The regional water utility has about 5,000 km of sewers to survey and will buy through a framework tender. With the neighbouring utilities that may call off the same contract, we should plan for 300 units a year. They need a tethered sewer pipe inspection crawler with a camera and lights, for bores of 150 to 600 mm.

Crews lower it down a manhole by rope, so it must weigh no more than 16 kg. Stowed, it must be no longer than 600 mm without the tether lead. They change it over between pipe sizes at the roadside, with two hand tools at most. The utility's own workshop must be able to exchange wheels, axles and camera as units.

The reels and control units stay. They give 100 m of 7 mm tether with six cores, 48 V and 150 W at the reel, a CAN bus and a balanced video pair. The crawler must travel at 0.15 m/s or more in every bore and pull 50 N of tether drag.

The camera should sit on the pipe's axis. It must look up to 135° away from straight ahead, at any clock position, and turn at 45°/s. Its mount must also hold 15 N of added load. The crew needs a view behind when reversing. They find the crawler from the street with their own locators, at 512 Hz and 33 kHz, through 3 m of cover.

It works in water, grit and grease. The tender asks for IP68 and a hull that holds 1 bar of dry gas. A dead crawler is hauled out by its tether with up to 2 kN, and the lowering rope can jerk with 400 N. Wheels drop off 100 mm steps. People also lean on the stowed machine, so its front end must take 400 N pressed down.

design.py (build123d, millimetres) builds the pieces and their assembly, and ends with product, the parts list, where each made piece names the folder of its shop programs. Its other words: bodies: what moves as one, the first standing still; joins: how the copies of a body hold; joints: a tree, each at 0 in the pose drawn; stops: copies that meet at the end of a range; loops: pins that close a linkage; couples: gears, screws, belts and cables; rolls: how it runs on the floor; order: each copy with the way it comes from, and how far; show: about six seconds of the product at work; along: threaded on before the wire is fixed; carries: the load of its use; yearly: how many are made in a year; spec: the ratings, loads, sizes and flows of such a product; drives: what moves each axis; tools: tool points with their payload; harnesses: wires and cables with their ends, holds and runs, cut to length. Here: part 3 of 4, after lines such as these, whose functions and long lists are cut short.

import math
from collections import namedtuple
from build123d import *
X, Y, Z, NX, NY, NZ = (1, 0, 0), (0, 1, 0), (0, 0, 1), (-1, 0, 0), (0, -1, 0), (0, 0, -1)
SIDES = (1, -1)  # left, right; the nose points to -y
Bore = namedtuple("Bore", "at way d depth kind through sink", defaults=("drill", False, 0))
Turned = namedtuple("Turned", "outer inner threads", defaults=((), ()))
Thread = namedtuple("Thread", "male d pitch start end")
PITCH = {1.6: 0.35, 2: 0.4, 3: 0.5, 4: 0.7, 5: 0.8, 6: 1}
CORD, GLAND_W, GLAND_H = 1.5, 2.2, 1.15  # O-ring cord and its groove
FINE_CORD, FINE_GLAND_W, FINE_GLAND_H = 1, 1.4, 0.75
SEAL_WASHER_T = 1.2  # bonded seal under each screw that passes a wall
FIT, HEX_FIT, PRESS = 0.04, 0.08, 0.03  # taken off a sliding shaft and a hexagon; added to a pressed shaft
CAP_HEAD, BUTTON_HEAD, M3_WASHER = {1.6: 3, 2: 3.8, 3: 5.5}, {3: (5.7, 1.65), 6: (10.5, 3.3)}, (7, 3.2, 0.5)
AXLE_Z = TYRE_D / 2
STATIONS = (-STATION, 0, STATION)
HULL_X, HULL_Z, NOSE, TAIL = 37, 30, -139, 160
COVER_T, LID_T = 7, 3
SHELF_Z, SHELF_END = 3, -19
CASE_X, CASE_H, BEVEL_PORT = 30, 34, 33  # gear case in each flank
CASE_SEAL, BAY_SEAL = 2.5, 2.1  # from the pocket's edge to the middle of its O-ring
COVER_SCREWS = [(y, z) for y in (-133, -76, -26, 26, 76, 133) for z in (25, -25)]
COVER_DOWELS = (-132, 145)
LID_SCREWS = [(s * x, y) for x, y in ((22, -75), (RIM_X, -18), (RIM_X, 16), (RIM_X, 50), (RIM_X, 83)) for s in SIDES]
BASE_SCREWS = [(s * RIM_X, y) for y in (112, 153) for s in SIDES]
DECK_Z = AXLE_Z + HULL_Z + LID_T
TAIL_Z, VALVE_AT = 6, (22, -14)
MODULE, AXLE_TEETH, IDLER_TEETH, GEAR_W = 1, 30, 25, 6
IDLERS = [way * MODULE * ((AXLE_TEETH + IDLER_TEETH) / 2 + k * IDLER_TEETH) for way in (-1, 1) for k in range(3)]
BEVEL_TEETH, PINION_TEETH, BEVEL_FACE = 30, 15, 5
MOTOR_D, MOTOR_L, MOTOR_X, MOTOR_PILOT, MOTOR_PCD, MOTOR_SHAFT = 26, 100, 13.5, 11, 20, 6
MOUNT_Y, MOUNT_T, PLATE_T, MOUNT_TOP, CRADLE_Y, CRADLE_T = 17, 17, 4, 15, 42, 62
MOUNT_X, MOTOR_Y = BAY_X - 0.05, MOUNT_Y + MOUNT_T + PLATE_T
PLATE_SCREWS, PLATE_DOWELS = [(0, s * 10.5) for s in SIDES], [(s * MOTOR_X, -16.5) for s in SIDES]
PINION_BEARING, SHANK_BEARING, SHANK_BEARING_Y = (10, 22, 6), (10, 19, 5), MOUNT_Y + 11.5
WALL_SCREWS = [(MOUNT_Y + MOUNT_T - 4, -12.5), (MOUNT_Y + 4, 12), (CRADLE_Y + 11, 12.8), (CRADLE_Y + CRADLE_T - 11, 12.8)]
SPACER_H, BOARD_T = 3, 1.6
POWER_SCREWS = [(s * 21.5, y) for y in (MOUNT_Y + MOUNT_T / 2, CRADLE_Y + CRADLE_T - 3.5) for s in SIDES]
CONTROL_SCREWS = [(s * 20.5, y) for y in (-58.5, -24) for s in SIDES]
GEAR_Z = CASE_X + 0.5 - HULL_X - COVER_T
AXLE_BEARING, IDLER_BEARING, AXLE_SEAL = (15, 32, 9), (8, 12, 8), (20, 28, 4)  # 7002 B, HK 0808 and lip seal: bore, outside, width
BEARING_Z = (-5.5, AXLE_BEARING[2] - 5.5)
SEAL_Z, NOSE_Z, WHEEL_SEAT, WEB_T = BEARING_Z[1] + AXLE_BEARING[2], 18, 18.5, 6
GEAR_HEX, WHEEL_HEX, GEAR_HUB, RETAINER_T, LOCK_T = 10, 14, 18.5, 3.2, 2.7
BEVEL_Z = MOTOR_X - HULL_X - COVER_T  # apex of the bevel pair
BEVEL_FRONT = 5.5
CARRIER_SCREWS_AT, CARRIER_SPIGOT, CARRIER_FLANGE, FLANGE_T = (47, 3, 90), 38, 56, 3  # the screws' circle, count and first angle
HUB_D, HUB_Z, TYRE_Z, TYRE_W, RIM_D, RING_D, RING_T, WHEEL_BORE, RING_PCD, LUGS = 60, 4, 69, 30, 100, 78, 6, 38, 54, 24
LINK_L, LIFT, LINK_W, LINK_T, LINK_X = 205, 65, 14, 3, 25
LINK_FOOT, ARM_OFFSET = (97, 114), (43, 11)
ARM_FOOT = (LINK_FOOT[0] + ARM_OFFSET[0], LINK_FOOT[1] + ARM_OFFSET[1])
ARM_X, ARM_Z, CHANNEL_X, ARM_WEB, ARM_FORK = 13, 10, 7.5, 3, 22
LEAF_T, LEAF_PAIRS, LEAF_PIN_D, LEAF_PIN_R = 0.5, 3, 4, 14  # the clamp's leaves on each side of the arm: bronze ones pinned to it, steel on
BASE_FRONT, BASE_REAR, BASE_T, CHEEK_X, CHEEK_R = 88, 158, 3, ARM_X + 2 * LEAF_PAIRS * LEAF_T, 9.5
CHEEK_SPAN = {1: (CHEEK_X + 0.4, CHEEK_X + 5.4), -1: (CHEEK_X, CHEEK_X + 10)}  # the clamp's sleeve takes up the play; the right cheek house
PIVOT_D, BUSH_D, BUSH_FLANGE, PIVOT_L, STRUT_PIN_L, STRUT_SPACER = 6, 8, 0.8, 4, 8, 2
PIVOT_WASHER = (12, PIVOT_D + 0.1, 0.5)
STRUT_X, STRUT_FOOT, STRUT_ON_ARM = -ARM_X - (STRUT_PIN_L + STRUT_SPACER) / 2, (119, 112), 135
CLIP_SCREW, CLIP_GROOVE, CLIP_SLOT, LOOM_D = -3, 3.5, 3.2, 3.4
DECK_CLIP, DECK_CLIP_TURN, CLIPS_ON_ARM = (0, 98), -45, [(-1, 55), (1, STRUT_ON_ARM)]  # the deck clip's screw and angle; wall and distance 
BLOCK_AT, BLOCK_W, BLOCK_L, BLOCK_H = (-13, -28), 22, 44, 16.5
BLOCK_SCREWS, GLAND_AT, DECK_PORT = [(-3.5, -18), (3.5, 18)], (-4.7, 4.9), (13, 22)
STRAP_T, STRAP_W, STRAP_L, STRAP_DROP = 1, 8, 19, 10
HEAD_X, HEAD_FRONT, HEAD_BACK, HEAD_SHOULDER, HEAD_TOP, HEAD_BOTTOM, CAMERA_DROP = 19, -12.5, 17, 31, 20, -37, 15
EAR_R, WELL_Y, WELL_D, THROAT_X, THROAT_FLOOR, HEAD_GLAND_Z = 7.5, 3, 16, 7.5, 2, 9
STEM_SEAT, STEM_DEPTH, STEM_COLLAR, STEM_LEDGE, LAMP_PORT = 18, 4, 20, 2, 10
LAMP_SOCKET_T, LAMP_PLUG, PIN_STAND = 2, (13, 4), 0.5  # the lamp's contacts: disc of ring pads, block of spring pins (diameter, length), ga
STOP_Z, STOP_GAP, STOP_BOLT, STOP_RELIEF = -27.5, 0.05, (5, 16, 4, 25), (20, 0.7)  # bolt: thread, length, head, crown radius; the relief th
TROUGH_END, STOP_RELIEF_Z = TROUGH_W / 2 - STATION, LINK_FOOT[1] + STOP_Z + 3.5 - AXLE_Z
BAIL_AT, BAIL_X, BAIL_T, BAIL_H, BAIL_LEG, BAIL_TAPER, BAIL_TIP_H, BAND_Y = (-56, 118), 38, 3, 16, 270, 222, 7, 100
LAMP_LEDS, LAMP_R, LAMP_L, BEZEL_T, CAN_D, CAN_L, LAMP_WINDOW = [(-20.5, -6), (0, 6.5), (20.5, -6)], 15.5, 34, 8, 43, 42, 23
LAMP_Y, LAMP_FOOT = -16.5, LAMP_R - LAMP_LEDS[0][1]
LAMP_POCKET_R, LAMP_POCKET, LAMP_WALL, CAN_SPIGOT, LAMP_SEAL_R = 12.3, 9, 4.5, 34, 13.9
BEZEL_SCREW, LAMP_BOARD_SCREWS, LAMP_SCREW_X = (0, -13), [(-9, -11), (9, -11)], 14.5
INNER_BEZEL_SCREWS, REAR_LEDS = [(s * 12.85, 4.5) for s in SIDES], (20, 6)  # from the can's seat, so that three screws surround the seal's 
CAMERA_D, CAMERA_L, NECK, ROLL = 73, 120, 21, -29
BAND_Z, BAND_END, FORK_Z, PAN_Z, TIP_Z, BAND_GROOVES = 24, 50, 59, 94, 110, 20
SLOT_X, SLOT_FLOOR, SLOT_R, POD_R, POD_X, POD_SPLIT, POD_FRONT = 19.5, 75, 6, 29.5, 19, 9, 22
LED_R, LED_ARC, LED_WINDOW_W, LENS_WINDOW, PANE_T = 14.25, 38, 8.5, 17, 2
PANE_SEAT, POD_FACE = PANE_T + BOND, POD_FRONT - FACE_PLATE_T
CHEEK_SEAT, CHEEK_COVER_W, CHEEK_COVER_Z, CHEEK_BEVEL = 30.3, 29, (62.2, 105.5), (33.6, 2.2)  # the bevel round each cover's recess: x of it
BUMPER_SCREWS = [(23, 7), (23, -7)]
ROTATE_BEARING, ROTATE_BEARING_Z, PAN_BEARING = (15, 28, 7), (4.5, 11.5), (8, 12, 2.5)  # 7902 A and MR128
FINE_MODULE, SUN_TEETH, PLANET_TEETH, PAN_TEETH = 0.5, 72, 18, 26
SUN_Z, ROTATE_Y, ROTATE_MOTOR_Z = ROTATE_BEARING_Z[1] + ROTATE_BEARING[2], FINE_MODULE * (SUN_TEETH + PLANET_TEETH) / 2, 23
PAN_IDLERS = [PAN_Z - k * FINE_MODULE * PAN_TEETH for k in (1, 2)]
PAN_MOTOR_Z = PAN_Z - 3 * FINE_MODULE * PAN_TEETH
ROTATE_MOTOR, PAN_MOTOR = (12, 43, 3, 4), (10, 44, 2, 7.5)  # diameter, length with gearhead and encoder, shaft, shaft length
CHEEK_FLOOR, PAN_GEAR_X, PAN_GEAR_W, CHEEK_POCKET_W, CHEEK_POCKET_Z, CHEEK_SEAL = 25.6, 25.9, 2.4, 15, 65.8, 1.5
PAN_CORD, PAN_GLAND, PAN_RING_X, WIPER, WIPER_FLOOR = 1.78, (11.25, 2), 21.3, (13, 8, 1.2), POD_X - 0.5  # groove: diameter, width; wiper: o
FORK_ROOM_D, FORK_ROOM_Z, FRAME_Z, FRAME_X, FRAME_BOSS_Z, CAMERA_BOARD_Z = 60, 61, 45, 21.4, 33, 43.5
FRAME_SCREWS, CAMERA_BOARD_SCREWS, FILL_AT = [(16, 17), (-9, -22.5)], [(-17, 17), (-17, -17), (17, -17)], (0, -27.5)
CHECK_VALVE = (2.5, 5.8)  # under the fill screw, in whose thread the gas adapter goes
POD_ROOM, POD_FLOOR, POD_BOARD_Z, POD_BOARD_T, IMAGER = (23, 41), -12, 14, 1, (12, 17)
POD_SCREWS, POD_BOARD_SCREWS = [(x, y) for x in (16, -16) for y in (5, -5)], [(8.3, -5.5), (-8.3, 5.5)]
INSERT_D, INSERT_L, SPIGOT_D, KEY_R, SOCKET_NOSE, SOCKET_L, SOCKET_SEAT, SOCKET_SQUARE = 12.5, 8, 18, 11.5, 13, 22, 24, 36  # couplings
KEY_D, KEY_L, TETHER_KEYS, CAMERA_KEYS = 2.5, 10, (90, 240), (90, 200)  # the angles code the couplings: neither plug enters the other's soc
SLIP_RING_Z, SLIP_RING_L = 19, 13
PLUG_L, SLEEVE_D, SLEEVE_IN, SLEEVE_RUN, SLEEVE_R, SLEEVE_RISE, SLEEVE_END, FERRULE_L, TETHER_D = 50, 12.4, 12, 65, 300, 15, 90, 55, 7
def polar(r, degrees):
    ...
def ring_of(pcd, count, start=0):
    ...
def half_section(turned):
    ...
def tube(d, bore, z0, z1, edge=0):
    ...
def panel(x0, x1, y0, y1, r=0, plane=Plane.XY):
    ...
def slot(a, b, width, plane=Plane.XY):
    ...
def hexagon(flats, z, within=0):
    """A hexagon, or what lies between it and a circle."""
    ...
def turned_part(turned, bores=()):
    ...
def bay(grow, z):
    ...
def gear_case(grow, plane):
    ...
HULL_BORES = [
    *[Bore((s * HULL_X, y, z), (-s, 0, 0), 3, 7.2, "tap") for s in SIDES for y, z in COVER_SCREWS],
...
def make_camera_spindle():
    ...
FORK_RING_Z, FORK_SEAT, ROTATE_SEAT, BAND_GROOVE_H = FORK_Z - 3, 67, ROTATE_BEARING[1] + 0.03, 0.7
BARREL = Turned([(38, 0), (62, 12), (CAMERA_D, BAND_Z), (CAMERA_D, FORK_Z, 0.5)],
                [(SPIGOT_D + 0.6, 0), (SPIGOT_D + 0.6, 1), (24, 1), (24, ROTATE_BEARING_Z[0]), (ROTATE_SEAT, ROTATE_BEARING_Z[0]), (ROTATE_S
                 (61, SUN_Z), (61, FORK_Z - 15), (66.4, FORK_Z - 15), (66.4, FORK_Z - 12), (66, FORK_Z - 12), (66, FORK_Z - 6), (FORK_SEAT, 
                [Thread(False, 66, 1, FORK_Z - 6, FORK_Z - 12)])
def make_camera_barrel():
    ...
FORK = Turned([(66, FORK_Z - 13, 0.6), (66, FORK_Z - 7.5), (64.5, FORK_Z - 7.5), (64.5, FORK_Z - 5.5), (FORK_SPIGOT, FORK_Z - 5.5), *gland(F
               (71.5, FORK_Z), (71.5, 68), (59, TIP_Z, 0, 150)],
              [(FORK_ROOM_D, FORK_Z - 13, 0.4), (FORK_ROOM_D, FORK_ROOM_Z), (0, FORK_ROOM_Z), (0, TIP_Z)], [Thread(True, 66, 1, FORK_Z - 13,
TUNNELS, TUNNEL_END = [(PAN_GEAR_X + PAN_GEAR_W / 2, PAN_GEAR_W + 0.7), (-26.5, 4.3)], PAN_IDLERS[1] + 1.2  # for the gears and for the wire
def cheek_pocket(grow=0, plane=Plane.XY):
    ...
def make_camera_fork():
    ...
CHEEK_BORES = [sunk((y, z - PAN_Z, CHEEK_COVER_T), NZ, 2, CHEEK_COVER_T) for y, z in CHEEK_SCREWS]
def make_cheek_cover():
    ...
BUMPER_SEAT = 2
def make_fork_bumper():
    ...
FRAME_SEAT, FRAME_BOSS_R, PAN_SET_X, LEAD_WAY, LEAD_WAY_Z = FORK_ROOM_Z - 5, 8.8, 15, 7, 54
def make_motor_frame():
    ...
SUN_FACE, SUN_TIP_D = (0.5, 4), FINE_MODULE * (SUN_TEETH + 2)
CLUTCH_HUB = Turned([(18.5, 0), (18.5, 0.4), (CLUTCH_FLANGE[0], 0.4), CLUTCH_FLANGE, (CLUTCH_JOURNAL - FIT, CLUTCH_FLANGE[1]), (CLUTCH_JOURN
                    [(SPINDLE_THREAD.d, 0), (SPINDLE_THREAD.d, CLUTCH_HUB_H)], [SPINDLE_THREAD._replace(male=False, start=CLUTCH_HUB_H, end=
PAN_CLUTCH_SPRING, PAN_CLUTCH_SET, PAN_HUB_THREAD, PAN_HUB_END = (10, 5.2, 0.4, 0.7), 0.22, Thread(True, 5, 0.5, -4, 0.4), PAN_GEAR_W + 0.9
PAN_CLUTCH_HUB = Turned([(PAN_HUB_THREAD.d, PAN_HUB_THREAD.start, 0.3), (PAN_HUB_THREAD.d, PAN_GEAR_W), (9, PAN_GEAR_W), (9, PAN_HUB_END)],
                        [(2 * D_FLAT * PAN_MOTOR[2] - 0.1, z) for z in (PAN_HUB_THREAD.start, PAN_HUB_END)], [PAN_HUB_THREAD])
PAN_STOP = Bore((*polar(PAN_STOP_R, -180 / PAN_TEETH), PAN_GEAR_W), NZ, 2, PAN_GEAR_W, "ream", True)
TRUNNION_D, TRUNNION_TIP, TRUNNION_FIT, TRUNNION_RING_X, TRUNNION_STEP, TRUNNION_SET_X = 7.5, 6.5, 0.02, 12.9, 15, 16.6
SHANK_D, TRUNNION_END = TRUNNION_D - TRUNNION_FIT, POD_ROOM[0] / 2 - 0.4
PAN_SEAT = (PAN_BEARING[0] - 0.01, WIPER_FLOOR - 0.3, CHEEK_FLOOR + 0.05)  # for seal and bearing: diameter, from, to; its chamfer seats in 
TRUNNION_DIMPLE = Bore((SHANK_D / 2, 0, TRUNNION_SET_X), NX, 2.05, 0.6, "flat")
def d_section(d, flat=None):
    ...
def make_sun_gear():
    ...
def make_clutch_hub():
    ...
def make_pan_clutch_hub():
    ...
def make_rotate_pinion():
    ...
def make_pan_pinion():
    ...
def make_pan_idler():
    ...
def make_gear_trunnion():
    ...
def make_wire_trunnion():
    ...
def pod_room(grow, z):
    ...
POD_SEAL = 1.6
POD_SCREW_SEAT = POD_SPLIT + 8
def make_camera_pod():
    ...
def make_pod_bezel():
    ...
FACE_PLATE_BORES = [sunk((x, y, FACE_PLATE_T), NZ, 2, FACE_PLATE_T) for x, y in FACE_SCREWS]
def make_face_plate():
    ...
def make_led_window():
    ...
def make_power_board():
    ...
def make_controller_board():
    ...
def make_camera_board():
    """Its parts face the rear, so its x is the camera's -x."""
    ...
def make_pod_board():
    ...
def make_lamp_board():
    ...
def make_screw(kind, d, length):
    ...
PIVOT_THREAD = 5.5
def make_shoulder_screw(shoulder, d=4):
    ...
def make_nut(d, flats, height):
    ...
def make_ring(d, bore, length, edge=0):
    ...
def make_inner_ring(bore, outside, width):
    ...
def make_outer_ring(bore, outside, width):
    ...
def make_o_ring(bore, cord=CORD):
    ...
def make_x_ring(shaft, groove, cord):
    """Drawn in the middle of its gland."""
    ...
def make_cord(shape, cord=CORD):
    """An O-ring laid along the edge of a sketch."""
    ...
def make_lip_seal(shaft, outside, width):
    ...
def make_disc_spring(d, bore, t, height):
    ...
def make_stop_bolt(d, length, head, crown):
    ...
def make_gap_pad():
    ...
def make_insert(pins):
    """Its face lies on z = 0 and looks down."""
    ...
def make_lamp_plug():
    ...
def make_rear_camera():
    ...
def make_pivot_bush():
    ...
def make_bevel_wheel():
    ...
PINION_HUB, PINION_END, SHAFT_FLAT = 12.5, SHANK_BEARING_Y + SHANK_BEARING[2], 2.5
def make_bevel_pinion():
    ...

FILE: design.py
def make_drive_motor():
    case = Turned([(MOTOR_D - 2, -MOTOR_L, 1), (MOTOR_D - 2, 9 - MOTOR_L), (MOTOR_D, 9 - MOTOR_L), (MOTOR_D, 0, 0.5), (MOTOR_PILOT - FIT, 0), (MOTOR_PILOT - FIT, 2, 0.3)],
                  [(0, -MOTOR_L), (0, -10), (MOTOR_SHAFT + FIT, -10), (MOTOR_SHAFT + FIT, 2)])
    return turned_part(case, [Bore((x, y, 0), NZ, 3, 6, "tap") for x, y in ring_of(MOTOR_PCD, 2)])


def make_drive_shaft():
    with BuildPart() as shaft:
        revolve(half_section(tube(MOTOR_SHAFT, 0, -9.9, 17, 0.3)), Axis.Z)
        extrude(panel(SHAFT_FLAT, MOTOR_SHAFT, -MOTOR_SHAFT, MOTOR_SHAFT, plane=Plane.XY.offset(PLATE_T)), 13, mode=Mode.SUBTRACT)
    return shaft.part


def make_small_motor(d, length, shaft, reach):
    return turned_part(Turned([(d - FIT, -length, 0.4), (d - FIT, 0, 0.3)], [(0, -length), (0, -5), (shaft, -5), (shaft, 0)]))


def make_small_shaft(d, length, shaft, reach):
    with BuildPart() as piece:
        revolve(half_section(tube(shaft - FIT, 0, -4.9, 0)), Axis.Z)
        extrude(d_section(shaft - FIT), reach)
    return piece.part


def make_slip_ring_stator():
    return turned_part(Turned([(7.9, 0), (7.9, SLIP_RING_L)], [(0, 0), (0, 3), (6.1, 3), (6.1, SLIP_RING_L - 1), (4.6, SLIP_RING_L - 1), (4.6, SLIP_RING_L)]))


def make_slip_ring_rotor():
    return turned_part(Turned([(6, 3.05), (6, SLIP_RING_L - 1.05), (4.5, SLIP_RING_L - 1.05), (4.5, SLIP_RING_L + 1)]))


def make_fitting(thread, length, flats, bore):
    """A screwed-in hexagon with a cap: cable gland or fill valve."""
    with BuildPart() as fitting:
        revolve(half_section(Turned([(thread, -length, 0.4), (thread, 0), (flats - 0.5, 0), (flats - 0.5, 8, 1)])), Axis.Z)
        extrude(hexagon(flats, 2), 3)
        if bore:
            Hole(bore / 2)
    return fitting.part


STRUT_D, STRUT_BODY, STRUT_ROD, STRUT_END, STRUT_EYE_W = 8, 80, 3, 32, STRUT_PIN_L - STRUT_SPACER - 0.2


def strut_eye():
    with BuildSketch(Plane.YZ) as eye:
        add(slot((0, 0), (0, 4), 9.5))
        Circle(PIVOT_D / 2, mode=Mode.SUBTRACT)
    return eye.sketch


def make_gas_spring_body():
    with BuildPart() as body:
        revolve(half_section(Turned([(STRUT_D, 7, 1), (STRUT_D, STRUT_BODY, 1.5)], [(0, 7), (0, 30), (STRUT_ROD + 0.06, 30), (STRUT_ROD + 0.06, STRUT_BODY)])), Axis.Z)
        extrude(strut_eye(), STRUT_EYE_W / 2, both=True)
    return body.part


def make_gas_spring_rod():
    with BuildPart() as rod:
        revolve(half_section(Turned([(STRUT_D, 7, 1), (STRUT_D, STRUT_END, 0.5), (STRUT_ROD, STRUT_END), (STRUT_ROD, 82)])), Axis.Z)
        extrude(strut_eye(), STRUT_EYE_W / 2, both=True)
    return rod.part


def make_bail_band():
    with BuildPart() as band:
        with BuildSketch(Plane.XZ):
            RectangleRounded(BAIL_T + 3, BAIL_H + 3, 1.5)
            Rectangle(BAIL_T, BAIL_H, mode=Mode.SUBTRACT)
        extrude(amount=2, both=True)
    return band.part


def make_lamp_optic():
    """It stands on the board, with the LED in the hollow of its foot."""
    return turned_part(Turned([(7, 0), (OPTIC_D, OPTIC_H - 2, 0, 24), (OPTIC_D, OPTIC_H)]), [Bore((0, 0, 0), Z, 4.5, 3, "flat")])

def sleeve_path():
    with BuildLine() as path:
        Line((0, 0), (SLEEVE_RUN, 0))
        rise = polar(SLEEVE_R, SLEEVE_RISE - 90)
        end = (SLEEVE_RUN + rise[0], SLEEVE_R + rise[1])
        RadiusArc((SLEEVE_RUN, 0), end, -SLEEVE_R)
        Line(end, Vector(end) + Vector(polar(SLEEVE_END, SLEEVE_RISE)))
    return Plane.YZ * path.wire()


def make_tether_sleeve():
    with BuildPart() as sleeve:
        with BuildSketch(Plane.XZ):
            Circle(SLEEVE_D / 2)
            Circle(TETHER_D / 2 + 0.05, mode=Mode.SUBTRACT)
        sweep(path=sleeve_path())
    return sleeve.part


# ---------------------------------------------------------------- places

def frame(origin, z_dir=Z, x_dir=None):
    return Plane(origin, x_dir or (Y if abs(Vector(z_dir).X) > 0.9 else X if abs(Vector(z_dir).X) < 0.01 else Z), z_dir).location


def at(place, *point):
    return [round(v, 3) for v in (place * Pos(*point)).position]


def towards(place, way=Z):
    return [round(v, 6) for v in (place * Pos(*way)).position - place.position]


def up(z):
    return Pos(0, 0, z)


def screw_in(place, bore, lift=0):
    return place * frame(bore.at, -Vector(bore.way)) * up(lift)


FLIP = Rot(180, 0, 0)
HULL = up(AXLE_Z)
COVERS = [frame((s * (HULL_X + COVER_T), 0, AXLE_Z), (s, 0, 0)) for s in SIDES]
CARRIERS = [cover * Pos(y, 0) for cover in COVERS for y in STATIONS]
AXLES = [cover * Pos(y, 0) * Rot(0, 0, 180 / AXLE_TEETH if y else 0) for cover in COVERS for y in STATIONS]
END_AXLES, MIDDLE_AXLES = [AXLES[k] for k in (0, 2, 3, 5)], [AXLES[k] for k in (1, 4)]
IDLER_PLACES = [cover * Pos(y, 0, GEAR_Z) * Rot(0, 0, 180 * (y < 0)) for cover in COVERS for y in IDLERS]
MOUNT, PLATE = HULL * Pos(0, MOUNT_Y), HULL * Pos(0, MOUNT_Y + MOUNT_T)
MOTORS = [frame((s * MOTOR_X, MOTOR_Y, AXLE_Z), NY, Z) for s in SIDES]
PINIONS = [frame((s * MOTOR_X, 0, AXLE_Z), Y, (-s, 0, 0)) * Rot(0, 0, s * 4 * 360 / PINION_TEETH) for s in SIDES]
POWER, CONTROL, LID = HULL * up(CRADLE_TOP), HULL * up(SHELF_Z + SPACER_H), HULL * up(HULL_Z)
TAIL_MOUTH = frame((0, TAIL + SOCKET_NOSE, AXLE_Z + TAIL_Z), Y, NX)
SLEEVE = Pos(0, TAIL + SOCKET_NOSE + PLUG_L - SLEEVE_IN, AXLE_Z + TAIL_Z)
FERRULE_PLACE = SLEEVE * frame(sleeve_path() @ 1, sleeve_path() % 1) * up(-SLEEVE_IN)
BLOCK = Pos(*BLOCK_AT, DECK_Z)
BASE = Pos(0, ARM_FOOT[0], DECK_Z)
RISE = polar(LINK_L, 180 - LIFT)
LINKS = [Pos(s * (LINK_X + LINK_T / 2) - LINK_T / 2, *LINK_FOOT) * Rot(180 - LIFT, 0, 0) * frame((0, 0, 0), X) for s in SIDES]
ARM = Pos(0, *ARM_FOOT) * Rot(-LIFT, 0, 0)
CLAMP = frame((0, *ARM_FOOT), X)
ARM_KEYED, BASE_KEYED = CLAMP * Rot(0, 0, 180 - LIFT), CLAMP * Rot(0, 0, -90)
LEAVES = [up(s * (ARM_X + (k + 0.5) * LEAF_T) - LEAF_T / 2) for s in SIDES for k in range(2 * LEAF_PAIRS)]
CLAMP_STACK = [CLAMP * up((k + k % 2) * CLAMP_SPRING[3] - CHEEK_SPAN[-1][1]) * Rot(180 * (k % 2), 0, 0) for k in range(CLAMP_SPRINGS)][::-1]
HEAD = Pos(0, LINK_FOOT[0] + RISE[0], LINK_FOOT[1] + RISE[1])
STOP = screw_in(HEAD, HEAD_BORES[-2])
STRUT_LOW, STRUT_HIGH = Vector(STRUT_X, *STRUT_FOOT), (ARM * Pos(STRUT_X, -STRUT_ON_ARM)).position
STRUT_WAY = (STRUT_HIGH - STRUT_LOW).normalized()
BAIL_DROP = math.atan2(BAIL_AT[1] - AXLE_Z - HULL_Z, TAIL - BAIL_AT[0]) - math.asin(BAIL_H / 2 / math.dist(BAIL_AT, (TAIL, AXLE_Z + HULL_Z)))  # it lies on the covers' rear corners
BAIL_SWING = 189  # forward onto their front corners
BAIL = Pos(0, *BAIL_AT) * Rot(-math.degrees(BAIL_DROP), 0, 0)
PIVOTS = [place * frame((s * x, *yz), (s * way, 0, 0)) for place, x, yz, way in (
    (BASE, BASE_LUG_X, FOOT, -1), (HEAD, HEAD_BOSS, (0, 0), 1), (HEAD, ARM_X, ARM_OFFSET, 1), (BAIL, HULL_X, (0, 0), 1)) for s in SIDES]
STRUT_PINS = [frame((-ARM_X, *STRUT_FOOT), NX), ARM * frame((-ARM_X, -STRUT_ON_ARM, 0), NX)]
CLAMPS = [Pos(*DECK_CLIP, DECK_Z + BASE_T) * Rot(0, 0, DECK_CLIP_TURN) * Pos(-CLIP_SCREW, 0), *[ARM * frame((s * CHANNEL_X, -y, 0), (-s, 0, 0), Z) for s, y in CLIPS_ON_ARM]]
GLANDS = [screw_in(BLOCK, BLOCK_BORES[-1]), screw_in(HEAD, HEAD_BORES[-1])]
SONDE_COIL = (10, 22)  # diameter, length
SONDE = BLOCK * frame(((BLOCK_ROOM[0] - SONDE_COIL[0]) / 2 - 0.6, -SONDE_COIL[1] / 2, BLOCK_ROOM[2] - SONDE_COIL[0] / 2), Y)
STEM, PARKED_CAP = HEAD * Pos(0, WELL_Y, HEAD_TOP), HEAD * Pos(0, WELL_Y, HEAD_BOTTOM) * FLIP
LAMP = HEAD * frame((0, LAMP_Y, SADDLE_TOP + LAMP_FOOT), NY)
CAN, LAMP_BOARD = LAMP * up(-LAMP_L), LAMP * up(-LAMP_POCKET)
REAR_IMAGER = CAN * up(PANE_T - CAN_L)  # its face lies on the glass, which keeps the LEDs' glare from the lens
CAMERA = HEAD * frame((0, HEAD_FRONT - NECK, -CAMERA_DROP), NY)
CAMERA_MOUTH = CAMERA * up(MOUTH)
MOUTHS = [TAIL_MOUTH, CAMERA_MOUTH]
TURNED = CAMERA * Rot(0, 0, ROLL)
POD_PLACE = TURNED * up(PAN_Z)
POD_BOARD, POD_IMAGER = POD_PLACE * up(POD_BOARD_Z - POD_BOARD_T), POD_PLACE * up(POD_FACE - PANE_T - 0.5 - IMAGER[1])
CHEEKS = [POD_PLACE * frame((0, 0, 0), (s, 0, 0), (0, s, 0)) for s in SIDES]
BUMPERS = [TURNED * up(TIP_Z) * Rot(0, 0, a) for a in (0, 180)]
PAN_TRAIN = [TURNED * frame((PAN_GEAR_X, 0, z), X, Z) * Rot(0, 0, k % 2 * 180 / PAN_TEETH) for k, z in enumerate((PAN_Z, *PAN_IDLERS, PAN_MOTOR_Z))]
PAN_DRIVE, ROTATE_DRIVE = PAN_TRAIN[3] * up(FRAME_X - PAN_GEAR_X), TURNED * Pos(0, ROTATE_Y, ROTATE_MOTOR_Z) * FLIP
GROMMET = TURNED * Pos(TUNNELS[1][0], 0, FORK_ROOM_Z + 0.2)
CAMERA_BOARD = TURNED * up(CAMERA_BOARD_Z) * Rot(0, 180, 0)
SEALED_SEATS = [LAMP * Pos(*BEZEL_SCREW, BEZEL_T - BEZEL_CBORE), TURNED * Pos(*FILL_AT, SLOT_FLOOR)]

if __name__ == "__main__":
    def copies(piece, places, shift=0):
        return [place * up(shift) * piece for place in places]

    sunk_m3 = make_screw("sunk", 3, 8)
    assembly = Compound(children=[
        HULL * make_hull(),  # Hull
        *copies(make_side_cover(), COVERS),  # Side cover
        *copies(make_cord(gear_case(CASE_SEAL, Plane.XY)), COVERS, CORD / 2 - GLAND_H - COVER_T),  # Cover O-ring
        *copies(make_ring(3, 0, 8, 0.3), [c * Pos(y, 0) for c in COVERS for y in COVER_DOWELS], -COVER_T - 4.5),  # Cover dowel
        *copies(make_screw("cap", 3, 10), [c * Pos(*p) for c in COVERS for p in COVER_SCREWS], -COVER_CBORE),  # Cover screw
        LID * make_deck_lid(),  # Deck lid
        LID * up(CORD / 2 - GLAND_H) * make_cord(bay(BAY_SEAL, 0)),  # Lid O-ring
        *copies(make_screw("button", 3, 8), [Pos(*p, DECK_Z) for p in LID_SCREWS]),  # Lid screw
        HULL * up(-HULL_Z) * make_ballast_plate(),  # Ballast plate
        *copies(make_screw("sunk", 4, 12), [screw_in(HULL * up(-HULL_Z), b) for b in BALLAST_BORES]),  # Ballast screw
        screw_in(HULL, HULL_BORES[-1]) * make_fitting(5, 5, 9, 0),  # Fill valve
        screw_in(HULL, HULL_BORES[-1], FINE_CORD / 2 - FINE_GLAND_H) * make_o_ring(5.5, FINE_CORD),  # Valve O-ring

        *copies(make_bearing_carrier(), CARRIERS),  # Bearing carrier
        *copies(make_o_ring(35.5), CARRIERS, CARRIER_RING_Z),  # Carrier O-ring
        *copies(make_screw("sunk", 3, 6), [screw_in(c, b) for c in CARRIERS for b in CARRIER_BORES]),  # Carrier screw
        *copies(make_lip_seal(*AXLE_SEAL), CARRIERS, SEAL_Z + 0.5),  # Axle seal
        *copies(make_outer_ring(*AXLE_BEARING), [c * up(z) for c in CARRIERS for z in BEARING_Z]),  # Axle bearing outer
        *copies(make_inner_ring(*AXLE_BEARING), [c * up(z) for c in CARRIERS for z in BEARING_Z]),  # Axle bearing inner
        *copies(make_stub_axle(), END_AXLES),  # Stub axle
        *copies(make_drive_axle(), MIDDLE_AXLES),  # Drive axle
        *copies(make_axle_gear(), AXLES),  # Axle gear
        *copies(make_gear_retainer(), retainers := [a * up(BEVEL_Z + BEVEL_FRONT if k % 3 == 1 else GEAR_FLOOR) * FLIP for k, a in enumerate(AXLES)]),  # Gear retainer
        *copies(make_screw("sunk", 5, 12), retainers, RETAINER_T),  # Gear screw
        *copies(make_idler_gear(), IDLER_PLACES),  # Idler gear
        *copies(make_ring(IDLER_BEARING[1], IDLER_BEARING[0] + 0.03, IDLER_BEARING[2], 0.4), IDLER_PLACES, -IDLER_STAND),  # Idler bearing
        *copies(make_idler_pin(), IDLER_PLACES),  # Idler pin
        *copies(make_bevel_wheel(), MIDDLE_AXLES, BEVEL_Z),  # Bevel wheel
        *copies(make_bevel_pinion(), PINIONS),  # Bevel pinion
        *copies(make_drive_motor(), MOTORS),  # Drive motor
        *copies(make_drive_shaft(), [p * up(MOTOR_Y) * FLIP for p in PINIONS]),  # Drive motor shaft
        MOUNT * make_motor_mount(),  # Motor mount
        *copies(make_outer_ring(*PINION_BEARING), PINIONS, MOUNT_Y),  # Pinion bearing outer
        *copies(make_inner_ring(*PINION_BEARING), PINIONS, MOUNT_Y),  # Pinion bearing inner
        *copies(make_outer_ring(*SHANK_BEARING), PINIONS, SHANK_BEARING_Y),  # Shank bearing outer
        *copies(make_inner_ring(*SHANK_BEARING), PINIONS, SHANK_BEARING_Y),  # Shank bearing inner
        PLATE * make_motor_plate(),  # Motor plate
        *copies(make_ring(3, 0, 8, 0.3), [PLATE * frame((x, 0, z), Y) for x, z in PLATE_DOWELS], -4.5),  # Plate dowel
        *copies(make_screw("cap", 3, 10), [PLATE * frame((x, PLATE_T, z), Y) for x, z in PLATE_SCREWS]),  # Plate screw
        *copies(sunk_m3, [PLATE * frame((x, 0, z), NY) for x, z in MOTOR_SCREWS]),  # Motor screw
        HULL * Pos(0, CRADLE_Y) * make_motor_cradle(),  # Motor cradle
        *copies(sunk_m3, [HULL * frame((s * CASE_X, *p), (s, 0, 0)) for s in SIDES for p in WALL_SCREWS]),  # Wall screw

        *copies(make_wide_hub(), END_AXLES),  # Wide hub
        *copies(make_tyre(), END_AXLES, TYRE_Z),  # Tyre
        *copies(make_tyre_ring(), END_AXLES, RING_Z),  # Tyre ring
        *copies(make_screw("cap", 3, 10), [screw_in(a, b, RING_T - RING_CBORE) for a in END_AXLES for b in HUB_BORES]),  # Ring screw
        *copies(make_small_hub(), MIDDLE_AXLES),  # Small hub
        *copies(make_small_tyre(), MIDDLE_AXLES, SMALL_Z),  # Small tyre
        *copies(make_wheel_lock(), AXLES, WHEEL_SEAT + WEB_T),  # Wheel lock
        *copies(make_screw("sunk", 6, 12), AXLES, WHEEL_SEAT + WEB_T + LOCK_T),  # Wheel screw

        HULL * Pos(0, CRADLE_Y + CRADLE_T / 2, CRADLE_DECK) * make_gap_pad(),  # Gap pad
        POWER * make_power_board(),  # Power board
        CONTROL * make_controller_board(),  # Controller board
        *copies(make_ring(6, 3.2, SPACER_H), posts := [*[POWER * Pos(*p) for p in POWER_SCREWS[:2]], *[CONTROL * Pos(*p) for p in CONTROL_SCREWS]], -SPACER_H),  # Board spacer
        *copies(make_screw("cap", 3, 10), posts, BOARD_T),  # Board screw
        *copies(make_screw("cap", 3, 8), [POWER * Pos(*p) for p in POWER_SCREWS[2:]], BOARD_T),  # Short board screw

        TAIL_MOUTH * make_coupling_socket(),  # Coupling socket
        CAMERA_MOUTH * make_camera_socket(),  # Camera socket
        *copies(make_o_ring(21.5), MOUTHS, SOCKET_RING_Z),  # Socket O-ring
        *copies(sunk_m3, [screw_in(m, b) for m in MOUTHS for b in SOCKET_BORES]),  # Socket screw
        *copies(make_insert(True), [m * up(SOCKET_FLOOR) * Rot(0, 180, 0) for m in MOUTHS]),  # Socket insert
        *copies(make_insert(False), MOUTHS, -PLUG_DEPTH),  # Plug insert
        *copies(make_ring(KEY_D, 0, KEY_L, 0.4), [m * Pos(*polar(KEY_R, a)) for m, keys in zip(MOUTHS, (TETHER_KEYS, CAMERA_KEYS)) for a in keys], FLANGE_T - KEY_L),  # Key pin
        *copies(make_o_ring(15.5), MOUTHS, PLUG_RING_Z),  # Plug O-ring
        *copies(make_coupling_nut(), MOUTHS),  # Coupling nut
        TAIL_MOUTH * make_tether_plug(),  # Tether plug
        TAIL_MOUTH * up(ANCHOR_Z) * make_tether_anchor(),  # Tether anchor
        SLEEVE * make_tether_sleeve(),  # Tether sleeve
        FERRULE_PLACE * make_ferrule(),  # Ferrule

        BLOCK * make_deck_block(),  # Deck block
        BLOCK * up(GLAND_H - CORD / 2) * make_cord(block_room(BLOCK_SEAL)),  # Block O-ring
        *copies(make_block_post(), studs := [BLOCK * Pos(*p) for p in BLOCK_SCREWS]),  # Block post
        studs[0] * up(BLOCK_H) * make_ring(*M3_WASHER),  # Block washer
        studs[1] * up(BLOCK_H) * make_block_strap(),  # Block strap
        *copies(make_screw("button", 3, 6), [studs[0] * up(M3_WASHER[2]), studs[1] * up(STRAP_T)], BLOCK_H),  # Block screw
        SONDE * make_ring(SONDE_COIL[0], 0, SONDE_COIL[1], 0.5),  # Sonde coil
        *copies(make_fitting(6, GLAND_THREAD, 8, LOOM_D), GLANDS),  # Cable gland
        *copies(make_cable_clamp(), CLAMPS),  # Cable clamp
        screw_in(CLAMPS[0], CLIP_BORES[0], BASE_T) * make_screw("sunk", 3, 10),  # Cable clamp screw
        *copies(make_screw("sunk", 3, 12), [screw_in(c, CLIP_BORES[0], ARM_X - CHANNEL_X) for c in CLAMPS[1:]]),  # Long cable clamp screw
        BAIL * make_lowering_arm(),  # Lowering arm
        *copies(make_bail_band(), [BAIL * Pos(s * (BAIL_X + BAIL_T / 2), BAND_Y) for s in SIDES]),  # Buffer band
        *copies(make_nut(4, 7, 2), PIVOTS[6:], -LID_T - 2),  # Pivot nut

        BASE * make_elevator_base(),  # Elevator base
        *copies(make_screw("cap", 3, 12), [Pos(*p, DECK_Z + BASE_T) for p in BASE_SCREWS]),  # Base screw
        *copies(make_front_link(), LINKS),  # Front link
        ARM * make_rear_arm(),  # Rear arm
        CLAMP * make_clamp_sleeve(),  # Clamp sleeve
        *copies(make_friction_washer(), [ARM_KEYED * place for place in LEAVES[::2]]),  # Friction washer
        *copies(make_clamp_plate(), [BASE_KEYED * place for place in LEAVES[1::2]]),  # Clamp plate
        *copies(make_ring(LEAF_PIN_D, 0, 8, 0.4), [place * Pos(LEAF_PIN_R, 0, z) for place, z in (
            (ARM_KEYED, CHEEK_X - 8), (ARM_KEYED, -CHEEK_X), (BASE_KEYED, ARM_X + 0.2))]),  # Clamp pin
        BASE_KEYED * Pos(LEAF_PIN_R, 0, -ARM_X - 0.2) * FLIP * make_ring(LEAF_PIN_D, 0, 20, 0.4),  # Long clamp pin
        *copies(make_disc_spring(*CLAMP_SPRING), CLAMP_STACK),  # Clamp spring washer
        BASE_KEYED * up(-CHEEK_SPAN[-1][1] - CLAMP_NUT_T) * make_clamp_nut(),  # Clamp nut
        CLAMP * up(CLAMP_ENDS[1]) * make_screw("button", 6, 55),  # Clamp screw
        *copies(make_shoulder_screw(PIVOT_L + PIVOT_WASHER[2]), PIVOTS[:4] + PIVOTS[6:]),  # Pivot screw
        *copies(make_shoulder_screw(PIVOT_L + PIVOT_WASHER[2], 5), PIVOTS[4:6]),  # Arm pivot screw
        *copies(make_ring(*PIVOT_WASHER), PIVOTS, PIVOT_L),  # Pivot washer
        *copies(make_pivot_bush(), PIVOTS, PIVOT_L - LINK_T - 0.1),  # Pivot bush
        frame(STRUT_LOW, STRUT_WAY) * make_gas_spring_body(),  # Gas spring
        frame(STRUT_HIGH, -STRUT_WAY) * make_gas_spring_rod(),  # Gas spring rod
        *copies(make_ring(9, PIVOT_D + 0.1, STRUT_SPACER), STRUT_PINS),  # Strut spacer
        *copies(make_shoulder_screw(STRUT_PIN_L), STRUT_PINS),  # Strut screw
        HEAD * make_camera_carrier(),  # Camera carrier
        STOP * up(TROUGH_END - LINK_FOOT[0] + LINK_L - HEAD_BACK - STOP_GAP - STOP_BOLT[2]) * make_stop_bolt(*STOP_BOLT),  # Stop bolt
        STOP * make_nut(STOP_BOLT[0], 8, 2.5),  # Stop nut
        STEM * up(-PORT_DEPTH) * make_ring(STEM_SEAT - FIT, 0, LAMP_SOCKET_T),  # Lamp contact disc
        PARKED_CAP * make_port_cap(),  # Port cap
        *copies(sunk_m3, [screw_in(PARKED_CAP, b) for b in PORT_CAP_BORES]),  # Port cap screw

        HEAD * make_lamp_saddle(),  # Lamp saddle
        *copies(make_screw("button", 3, 10), [screw_in(HEAD, b) for b in SADDLE_BORES[:4]]),  # Saddle screw
        STEM * make_lamp_stem(),  # Lamp stem
        STEM * up(-STEM_DEPTH) * make_lamp_plug(),  # Lamp contact block
        *copies(make_o_ring(16.5, FINE_CORD), [STEM, PARKED_CAP], STEM_RING_Z[0]),  # Stem O-ring
        STEM * up(STEM_RING_Z[1]) * make_o_ring(8.5, FINE_CORD),  # Lamp foot O-ring
        *copies(make_screw("sunk", 3, 10), [screw_in(HEAD, b) for b in SADDLE_BORES[4:6]]),  # Lamp foot screw
        LAMP * make_lamp_body(),  # Lamp body
        LAMP * make_lamp_bezel(),  # Lamp bezel
        LAMP * up(FINE_CORD / 2 - FINE_GLAND_H) * make_cord(lamp_outline(LAMP_SEAL_R, 0), FINE_CORD),  # Lamp O-ring
        *copies(make_ring(6.35, 3.05, SEAL_WASHER_T), SEALED_SEATS),  # Sealing washer
        SEALED_SEATS[0] * up(SEAL_WASHER_T) * make_screw("cap", 3, 20),  # Lamp bezel screw
        *copies(make_screw("cap", 3, 16), [LAMP * Pos(*p, -LAMP_POCKET - LAMP_WALL) * FLIP for p in INNER_BEZEL_SCREWS]),  # Inner bezel screw
        LAMP_BOARD * make_lamp_board(),  # Lamp board
        *copies(make_screw("cap", 2, 6), [LAMP_BOARD * Pos(*p, BOARD_T) for p in LAMP_BOARD_SCREWS]),  # Lamp board screw
        *copies(make_lamp_optic(), [LAMP_BOARD * Pos(*p) for p in LAMP_LEDS], BOARD_T),  # Lamp lens
        *copies(make_ring(LAMP_WINDOW, 0, PANE_T), [*[LAMP * Pos(*p, BEZEL_T - PANE_T) for p in LAMP_LEDS], CAN * up(-CAN_L)]),  # Lamp window
        CAN * make_lamp_can(),  # Rear camera can
        CAN * up(CAN_RING_Z) * make_o_ring(31.5),  # Can O-ring
        *copies(make_screw("set", 3, 4), [screw_in(LAMP, b, (CAN_SPIGOT - FIT) / 2 + 4 - FLANK_R) for b in CAN_SCREWS]),  # Can set screw
        REAR_IMAGER * make_rear_camera(),  # Rear camera module

        CAMERA * make_camera_spindle(),  # Camera spindle
        TURNED * make_camera_barrel(),  # Camera barrel
        TURNED * up(1) * make_lip_seal(SPIGOT_D, 24, 3),  # Spindle seal
        *copies(make_outer_ring(*ROTATE_BEARING), [CAMERA * up(z) for z in ROTATE_BEARING_Z]),  # Rotate bearing outer
        *copies(make_inner_ring(*ROTATE_BEARING), [CAMERA * up(z) for z in ROTATE_BEARING_Z]),  # Rotate bearing inner
        CAMERA * up(SUN_Z) * make_clutch_hub(),  # Clutch hub
        TURNED * up(SUN_Z) * make_sun_gear(),  # Sun gear
        CAMERA * up(SUN_Z + CLUTCH_FACE) * make_disc_spring(*CLUTCH_SPRING),  # Clutch disc spring
        CAMERA * up(SUN_Z + CLUTCH_FACE + CLUTCH_SPRING[3] - CLUTCH_SET) * make_nut(12, 18, 6),  # Clutch nut
        CAMERA * up(SLIP_RING_Z) * make_slip_ring_stator(),  # Slip ring stator
        CAMERA * up(SLIP_RING_Z) * make_slip_ring_rotor(),  # Slip ring rotor
        TURNED * make_camera_fork(),  # Camera fork

        TURNED * up(FORK_RING_Z) * make_o_ring(64.5),  # Fork O-ring
        SEALED_SEATS[1] * up(SEAL_WASHER_T) * make_screw("button", 3, 6),  # Fill screw
        TURNED * Pos(*FILL_AT, FORK_ROOM_Z + 0.2) * make_ring(CHECK_VALVE[0] - FIT, 0, CHECK_VALVE[1], 0.2),  # Check valve
        TURNED * make_motor_frame(),  # Motor frame
        GROMMET * make_ring(4.3, 1.8, 3, 0.3),  # Loom grommet
        *copies(make_screw("cap", 3, 10), [TURNED * Pos(*p, FRAME_SEAT) * FLIP for p in FRAME_SCREWS]),  # Frame screw
        ROTATE_DRIVE * make_small_motor(*ROTATE_MOTOR),  # Rotate motor
        ROTATE_DRIVE * make_small_shaft(*ROTATE_MOTOR),  # Rotate motor shaft
        TURNED * Pos(0, ROTATE_Y, SUN_Z + SUN_FACE[0]) * make_rotate_pinion(),  # Rotate pinion
        PAN_DRIVE * make_small_motor(*PAN_MOTOR),  # Pan motor
        PAN_DRIVE * make_small_shaft(*PAN_MOTOR),  # Pan motor shaft
        *copies(make_screw("set", 3, 4), [TURNED * frame(((ROTATE_MOTOR[0] - FIT) / 2, ROTATE_Y, FRAME_BOSS_Z + 5), X),
                                         TURNED * frame((PAN_SET_X, 0, PAN_MOTOR_Z - (PAN_MOTOR[0] - FIT) / 2), NZ)], 4),  # Motor set screw
        PAN_TRAIN[3] * make_pan_clutch_hub(),  # Pan clutch hub
        PAN_TRAIN[3] * make_pan_pinion(),  # Pan pinion
        PAN_TRAIN[3] * FLIP * make_disc_spring(*PAN_CLUTCH_SPRING),  # Pan clutch disc spring
        PAN_TRAIN[3] * FLIP * up(PAN_CLUTCH_SPRING[3] - PAN_CLUTCH_SET) * make_nut(PAN_HUB_THREAD.d, 8, 2.5),  # Pan clutch nut
        *copies(make_pan_idler(), PAN_TRAIN[1:3]),  # Pan idler
        *copies(make_ring(2, 0, 8, 0.2), PAN_TRAIN[1:3], CHEEK_FLOOR - PAN_GEAR_X - 3.5),  # Pan idler pin
        *copies(make_ring(4, 2.2, 1.6), PAN_TRAIN[1:3], PAN_GEAR_W + 0.3),  # Pan idler washer
        screw_in(PAN_TRAIN[1], PAN_STOP, -4.3) * make_ring(2, 0, 6, 0.2),  # Pan stop pin
        PAN_TRAIN[0] * up(-PAN_GEAR_X) * make_gear_trunnion(),  # Gear trunnion
        CHEEKS[1] * Rot(0, 0, 90) * make_wire_trunnion(),  # Wire trunnion
        *copies(make_o_ring(5, FINE_CORD), CHEEKS, TRUNNION_RING_X),  # Shank O-ring
        *copies(make_screw("set", 2, 5), [POD_PLACE * Pos(s * TRUNNION_SET_X, 0, SHANK_D / 2 - TRUNNION_DIMPLE.depth) for s in SIDES], 5),  # Trunnion set screw
        *copies(make_outer_ring(*PAN_BEARING), CHEEKS, CHEEK_FLOOR - PAN_BEARING[2]),  # Pan bearing outer
        *copies(make_inner_ring(*PAN_BEARING), CHEEKS, CHEEK_FLOOR - PAN_BEARING[2]),  # Pan bearing inner
        *copies(make_x_ring(PAN_SEAT[0], PAN_GLAND[0], PAN_CORD), CHEEKS, PAN_RING_X),  # Trunnion seal
        *copies(make_ring(*WIPER), CHEEKS, WIPER_FLOOR),  # Trunnion wiper
        *copies(make_cord(cheek_pocket(CHEEK_SEAL), FINE_CORD), CHEEKS, CHEEK_SEAT + FINE_CORD / 2 - FINE_GLAND_H),  # Cheek O-ring
        *copies(make_cheek_cover(), CHEEKS, CHEEK_SEAT),  # Cheek cover
        *copies(make_screw("sunk", 2, 6), [screw_in(c, b, CHEEK_SEAT) for c in CHEEKS for b in CHEEK_BORES]),  # Cheek screw
        *copies(make_fork_bumper(), BUMPERS),  # Fork bumper
        *copies(make_screw("cap", 2, 6), [b * Pos(*p) for b in BUMPERS for p in BUMPER_SCREWS], BUMPER_SEAT),  # Bumper screw
        CAMERA_BOARD * make_camera_board(),  # Camera board
        *copies(make_screw("cap", 2, 6), [CAMERA_BOARD * Pos(-x, y, BOARD_T) for x, y in CAMERA_BOARD_SCREWS]),  # Camera board screw
        POD_PLACE * make_camera_pod(),  # Camera pod
        POD_PLACE * make_pod_bezel(),  # Pod bezel
        POD_PLACE * up(POD_SPLIT + FINE_CORD / 2 - FINE_GLAND_H) * make_cord(pod_room(POD_SEAL, 0), FINE_CORD),  # Pod O-ring
        *copies(make_screw("cap", 2, 12), [POD_PLACE * Pos(*p) for p in POD_SCREWS], POD_SCREW_SEAT),  # Pod screw
        POD_BOARD * make_pod_board(),  # Pod board
        *copies(make_screw("cap", 1.6, 4), [POD_BOARD * Pos(*p) * FLIP for p in POD_BOARD_SCREWS]),  # Pod board screw
        POD_IMAGER * make_ring(IMAGER[0], 0, IMAGER[1], 0.5),  # Camera module
        *copies(make_led_window(), [POD_PLACE * Rot(0, 0, a) for a in (0, 180)], POD_FACE - PANE_T),  # LED window
        POD_PLACE * up(POD_FACE - PANE_T) * make_ring(LENS_WINDOW, 0, PANE_T),  # Lens window
        POD_PLACE * up(POD_FACE) * make_face_plate(),  # Face plate
        *copies(make_screw("sunk", 2, 5), [screw_in(POD_PLACE, b, POD_FACE) for b in FACE_PLATE_BORES]),  # Face plate screw
    ])


# ---------------------------------------------------------------- the product

def named(piece, *numbers):
    return [f"{piece}-{n}" for n in numbers]


def every(piece, count, first=1):
    return named(piece, *range(first, first + count))


def firsts(*pieces):
    return [f"{piece}-1" for piece in pieces]


def put(copies, way, travel, **more):
    return {"put": [copies] if isinstance(copies, str) else copies, "from": list(way), "travel": travel, **more}


def back(way):
    return [-v for v in way]


def stretched(*copies):
    return {"put": list(copies), "in_place": "opened"}


def group(name, first, *steps):
    return {"group": name, "steps": [{"put": [first] if isinstance(first, str) else first}, *steps]}


def bearing(name, n):
    return [f"{name} bearing outer-{n}", f"{name} bearing inner-{n}"]


def thread_list(threads):
    return [{"male": t.male, "d": t.d, "pitch": t.pitch, "from": [0, 0, t.start], "to": [0, 0, t.end]} for t in threads]


def tapped(d, start, end):
    return {"male": False, "d": d, "pitch": PITCH[d], "from": list(start), "to": list(end)}


def male(d, length):
    return thread_list([Thread(True, d, PITCH[d], 0, -length)])


ALUMINIUM, STAINLESS, FREE_STAINLESS, GEAR_STEEL, BRASS, ACETAL = "aluminium 6061-T6", "stainless steel 304", "stainless steel 303", "alloy steel 42CrMo4", "brass C360", "acetal (POM)"
MADE = [
    (ALUMINIUM, "aluminium", ["Hull", "Motor mount", "Motor plate", "Motor cradle", "Wide hub", "Small hub", "Tyre ring", "Camera carrier", "Lamp body", "Camera fork", "Motor frame", "Camera pod",
                              "Lamp stem", "Port cap"]),
    (ALUMINIUM, "#16181b anodised", ["Rear arm", "Lamp saddle", "Lamp bezel", "Camera barrel", "Pod bezel"]),
    ("aluminium 7075-T6", "aluminium", ["Elevator base"]),
    (STAINLESS, "stainless steel", ["Side cover", "Deck lid", "Ballast plate", "Front link", "Cheek cover", "Block post", "Block strap", "Clamp plate"]),
    ("stainless spring steel 301", "stainless steel", ["Lowering arm"]),
    ("aluminium 5052-H32", "#16181b anodised", ["Face plate"]),
    (FREE_STAINLESS, "stainless steel", ["Bearing carrier", "Gear retainer", "Wheel lock", "Coupling socket", "Camera socket", "Coupling nut", "Tether anchor",
                                         "Tether plug", "Ferrule", "Clamp sleeve", "Rear camera can", "Clutch hub", "Pan clutch hub"]),
    ("stainless steel 420", "stainless steel", ["Stub axle", "Drive axle", "Camera spindle", "Gear trunnion", "Wire trunnion"]),
    ("bearing steel 100Cr6", "steel", ["Idler pin"]),
    (GEAR_STEEL, "blackened steel", ["Axle gear", "Idler gear"]),
    (BRASS, "brass", ["Sun gear", "Rotate pinion", "Pan pinion", "Pan idler"]),
    (ACETAL, "black plastic", ["Cable clamp"]),
    ("PC", "black plastic", ["Deck block"]),
    ("phosphor bronze", "bronze", ["Friction washer", "Clamp nut"]),
    ("rubber NR", "black rubber", ["Tyre", "Small tyre"]),
    ("PA12", "black plastic", ["Fork bumper"]),
    ("acrylic", "white plastic", ["LED window"]),
    ("FR4", "green plastic", ["Power board", "Controller board", "Camera board", "Pod board", "Lamp board"])]
pieces = {name: {"folder": name.lower().replace(" ", "_"), "material": material, "finish": finish} for material, finish, names in MADE for name in names}
for name, section in (("Coupling socket", SOCKET), ("Camera socket", SOCKET), ("Coupling nut", COUPLING_NUT), ("Camera spindle", spindle_section()), ("Camera barrel", BARREL), ("Camera fork", FORK),
                      ("Clutch hub", CLUTCH_HUB), ("Pan clutch hub", PAN_CLUTCH_HUB)):
    pieces[name]["threads"] = thread_list(section.threads)

HARDWARE = {  # stainless A4
    "ISO4762 M3x8": ["Short board screw"], "ISO4762 M3x10": ["Cover screw", "Board screw", "Frame screw", "Ring screw", "Plate screw"], "ISO4762 M3x12": ["Base screw"],
    "ISO4762 M3x16": ["Inner bezel screw"], "ISO4762 M3x20": ["Lamp bezel screw"],
    "ISO4762 M2x6": ["Lamp board screw", "Bumper screw", "Camera board screw"], "ISO4762 M2x12": ["Pod screw"], "ISO4762 M1.6x4": ["Pod board screw"],
    "ISO7380 M3x6": ["Block screw", "Fill screw"], "ISO7380 M3x8": ["Lid screw"], "ISO7380 M3x10": ["Saddle screw"], "ISO7089 M3": ["Block washer"],
    "ISO10642 M2x5": ["Face plate screw"], "ISO10642 M2x6": ["Cheek screw"], "ISO10642 M3x6": ["Carrier screw"], "ISO10642 M3x8": ["Wall screw", "Socket screw", "Port cap screw", "Motor screw"],
    "ISO10642 M3x10": ["Cable clamp screw", "Lamp foot screw"], "ISO10642 M3x12": ["Long cable clamp screw"], "ISO10642 M4x12": ["Ballast screw"], "ISO10642 M5x12": ["Gear screw"],
    "ISO10642 M6x12": ["Wheel screw"], "ISO7380 M6x55": ["Clamp screw"],  # both take the operator's 4 mm key
    "ISO4026 M2x5": ["Trunnion set screw"], "ISO4026 M3x4": ["Can set screw", "Motor set screw"],
    "ISO2338 3x8": ["Cover dowel", "Plate dowel"], "ISO2338 4x8": ["Clamp pin"], "ISO2338 4x20": ["Long clamp pin"],
    "ISO4035 M4": ["Pivot nut"], "ISO4035 M5": ["Stop nut"], "ISO4035 M5x0.5": ["Pan clutch nut"], "ISO4035 M12x1": ["Clutch nut"]}
pieces |= {name: {"bought": size, "finish": "stainless steel"} for size, names in HARDWARE.items() for name in names}
pieces |= {f"{name} O-ring": {"bought": f"ORING {size}", "material": "rubber NBR"} for name, size in (
    ("Valve", "5.5x1"), ("Socket", "21.5x1.5"), ("Carrier", "35.5x1.5"), ("Plug", "15.5x1.5"), ("Stem", "16.5x1"), ("Lamp foot", "8.5x1"), ("Can", "31.5x1.5"), ("Fork", "64.5x1.5"),
    ("Shank", "5x1"))}
pieces["Face plate screw"]["finish"] = "blackened steel"


def buy(what, material, finish, grams, **more):
    """One bought unit; grams gives its pieces, and further words go with the first."""
    for k, (name, mass) in enumerate(grams.items()):
        pieces[name] = {"bought": what, "material": material, "finish": finish, "grams": mass, **({} if k else more)}


for name, what, grams in (("Cover O-ring", "NBR O-ring 171 x 1.5", 1.2), ("Lid O-ring", "NBR O-ring 167 x 1.5", 1.2), ("Lamp O-ring", "NBR O-ring 55 x 1", 0.2),
                          ("Pod O-ring", "NBR O-ring 36.5 x 1", 0.1), ("Block O-ring", "NBR O-ring 24.5 x 1.5", 0.17), ("Cheek O-ring", "NBR O-ring 31 x 1", 0.1),
                          ("Trunnion seal", "rotary X-ring 8.2 x 1.78, NBR, greased", 0.1), ("Axle seal", "twin-lip shaft seal 20 x 28 x 4, NBR, grease packed", 3),
                          ("Spindle seal", "twin-lip shaft seal 18 x 24 x 3, NBR", 1.5), ("Buffer band", "rubber band 12 x 1.5 x 4", 0.4),
                          ("Loom grommet", "rubber cable bush 4.3 x 1.8 x 3", 0.04), ("Tether sleeve", "reinforced rubber bend relief sleeve 12.4 x 7.1", 25)):
    buy(what, "rubber NBR", "black rubber", {name: grams})
buy("DC motor 26 mm, 24 V 40 W, with 75:1 gearhead, Hall encoder and suppression capacitors", "steel", "steel", {"Drive motor": 275, "Drive motor shaft": 6},
    threads=[tapped(3, (x, y, 0), (x, y, -6)) for x, y in ring_of(MOTOR_PCD, 2)])
buy("DC motor 12 mm, 12 V 1.2 W, with 256:1 gearhead, short shaft, magnetic encoder and suppression capacitors", "steel", "steel", {"Rotate motor": 24, "Rotate motor shaft": 0.5})
buy("DC motor 10 mm, 12 V 1 W, with 1024:1 gearhead, magnetic encoder and suppression capacitors", "steel", "steel", {"Pan motor": 17, "Pan motor shaft": 0.3})
buy("bevel gear module 1, 30 teeth, hardened, 10 mm hexagon bore", "steel", "blackened steel", {"Bevel wheel": 22})
buy("bevel pinion shaft module 1, 15 teeth, hardened, ground 10 mm shank with 6 mm D bore", "steel", "blackened steel", {"Bevel pinion": 11})
buy("drawn cup needle bearing HK 0808, 8 x 12 x 8", "steel", "steel", {"Idler bearing": 2.7})
buy("angular contact ball bearing 7902 A, 15 x 28 x 7, 30 degrees, matched for back-to-back pairs", "steel", "steel", {"Rotate bearing outer": 10, "Rotate bearing inner": 6})
buy("angular contact ball bearing 7002 B, 15 x 32 x 9, 40 degrees, matched for back-to-back pairs", "steel", "steel", {"Axle bearing outer": 21, "Axle bearing inner": 11})
# Their press fits take 7 to 12 um from these three, so they come with 13 to 20 um of radial clearance
buy("deep groove ball bearing 6900, 10 x 22 x 6, clearance MC5", "steel", "steel", {"Pinion bearing outer": 6, "Pinion bearing inner": 3})
buy("deep groove ball bearing 6800, 10 x 19 x 5, clearance MC5", "steel", "steel", {"Shank bearing outer": 3.5, "Shank bearing inner": 1.5})
buy("stainless ball bearing MR128, 8 x 12 x 2.5, clearance MC5", "stainless steel", "steel", {"Pan bearing outer": 0.5, "Pan bearing inner": 0.3})
buy("capsule slip ring 7.9 mm, 6 ways, 1 A", "plastic", "black plastic", {"Slip ring stator": 3, "Slip ring rotor": 1})
buy("stainless gas spring 3/8, 30 mm stroke, 100 N, with extended eyes", "stainless steel", "stainless steel", {"Gas spring": 22, "Gas spring rod": 12})
pieces["Gas spring rod"]["finish"] = "blackened steel"
buy("low-head shoulder screw 6 x 4.5, M4, stainless", "stainless steel", "stainless steel", {"Pivot screw": 2}, threads=male(4, PIVOT_THREAD))
buy("low-head shoulder screw 6 x 4.5, M5, stainless A4-70", "stainless steel", "stainless steel", {"Arm pivot screw": 2.3}, threads=male(5, PIVOT_THREAD))
buy("low-head shoulder screw 6 x 8, M4, stainless", "stainless steel", "stainless steel", {"Strut screw": 3}, threads=male(4, PIVOT_THREAD))
buy("shim washer DIN 988 6 x 12 x 0.5, stainless", "stainless steel", "stainless steel", {"Pivot washer": 0.33})
buy("stop bolt M5 x 16 with crowned hexagon head, stainless", "stainless steel", "stainless steel", {"Stop bolt": 3.8}, threads=male(*STOP_BOLT[:2]))
buy("hardened dowel pin ISO 8734 2 m6 x 8", "steel", "steel", {"Pan idler pin": 0.2})
buy("hardened stainless dowel pin ISO 8734 2.5 m6 x 10", "stainless steel", "stainless steel", {"Key pin": 0.4})
buy("half-length grooved pin ISO 8745 2 x 6, steel", "steel", "steel", {"Pan stop pin": 0.15})
buy("polyester felt ring 13 x 8 x 1.2, greased", "felt", "grey plastic", {"Trunnion wiper": 0.05})
buy("disc spring DIN 2093 C 25 x 12.2 x 0.7", "spring steel", "blackened steel", {"Clutch disc spring": 2.1}, flexible=True)
buy("disc spring DIN 2093 B 10 x 5.2 x 0.4", "spring steel", "blackened steel", {"Pan clutch disc spring": 0.18}, flexible=True)
buy("disc spring DIN 2093 A 14 x 7.2 x 0.8, stainless 17-7 PH", "stainless steel", "stainless steel", {"Clamp spring washer": 0.7})
buy("bonded seal 3.05 x 6.35 x 1.2, stainless ring with NBR lip", "stainless steel", "stainless steel", {"Sealing washer": 0.18})
buy("check valve insert 2.5 x 5.8, stainless", "stainless steel", "stainless steel", {"Check valve": 0.15})
buy("thermal gap pad 36 x 60 x 1.5, 3 W/mK, insulating, self-adhesive on one face", "silicone", "grey plastic", {"Gap pad": 8.5})
buy("acetal spacer 9 x 6.1 x 2", ACETAL, "black plastic", {"Strut spacer": 0.1})
buy("flanged plain bush 6 x 8, bronze backed, PTFE lined, 140 MPa", "bronze", "bronze", {"Pivot bush": 0.9})
buy("cable gland M6, long thread, blackened stainless, IP68", "stainless steel", "blackened steel", {"Cable gland": 3.5}, threads=male(6, GLAND_THREAD))
buy("gas fill valve M5 with sealing cap, nickel-plated", "brass", "chrome", {"Fill valve": 4}, threads=male(5, 5))
buy("sealed 6-way pin contact insert 12.5 mm with keyed collar, 5 A", "plastic", "black plastic", {"Socket insert": 3})
buy("sealed 6-way socket contact insert 12.5 mm with keyed collar, 5 A", "plastic", "black plastic", {"Plug insert": 3})
buy("sealed 5-way ring pad contact disc 18 x 2, 2 A", "plastic", "black plastic", {"Lamp contact disc": 1})
buy("sealed 5-way spring pin contact block 13 x 4, 2 A", "plastic", "black plastic", {"Lamp contact block": 1})
buy("sonde coil on a ferrite drum 10 x 22, 800 turns, 20.5 mH within 3 %, 15 ohm", "copper", "copper", {"Sonde coil": 9})
buy("nylon spacer 4 x 2.2 x 1.6", "PA6", "white plastic", {"Pan idler washer": 0.016})
buy("nylon spacer 6 x 3.2 x 3", "PA6", "white plastic", {"Board spacer": 0.1})
buy("LED collimator lens 20 x 13.2, frosted face", "acrylic", "white plastic", {"Lamp lens": 2.5})
buy("toughened glass window 23 x 2", "glass", "clear", {"Lamp window": 2})
buy("sapphire window 17 x 2", "glass", "clear", {"Lens window": 1.8})
buy("colour camera module 12 mm, 470 TV lines, 75 degree F2.5 lens with focus, 12 V 0.6 W", "plastic", "black plastic", {"Camera module": 6})
buy("colour camera module 20 mm, fixed focus, with a ring of six white LEDs, 12 V 1.2 W", "plastic", "black plastic", {"Rear camera module": 7})

SIDE_NAMES = ("left", "right")
WHEEL_NAMES = [f"{side} {place} wheel" for side in SIDE_NAMES for place in ("front", "middle", "rear")]
IDLER_NAMES = [f"{side} idler {k}" for side in SIDE_NAMES for k in range(1, 7)]
bodies, joins, joints, couples, wheels = {"hull": ["Hull-1"]}, [], [], [], []
cartridge_steps, wheel_steps, side_steps, closing_steps = [], [], [], []


def hinge(name, on, place, moves=None, **more):
    joints.append({"name": name, "type": "hinge", "on": on, "moves": moves or name, "at": at(place, 0, 0, 0), "axis": list(X), **more})


def mesh(follows, drive, ratio, *between):
    couples.append({"follows": follows, "drive": drive, "ratio": ratio, "between": list(between)})


def join(kind, host, *copies):
    joins.extend([copy, host, kind] for copy in copies)
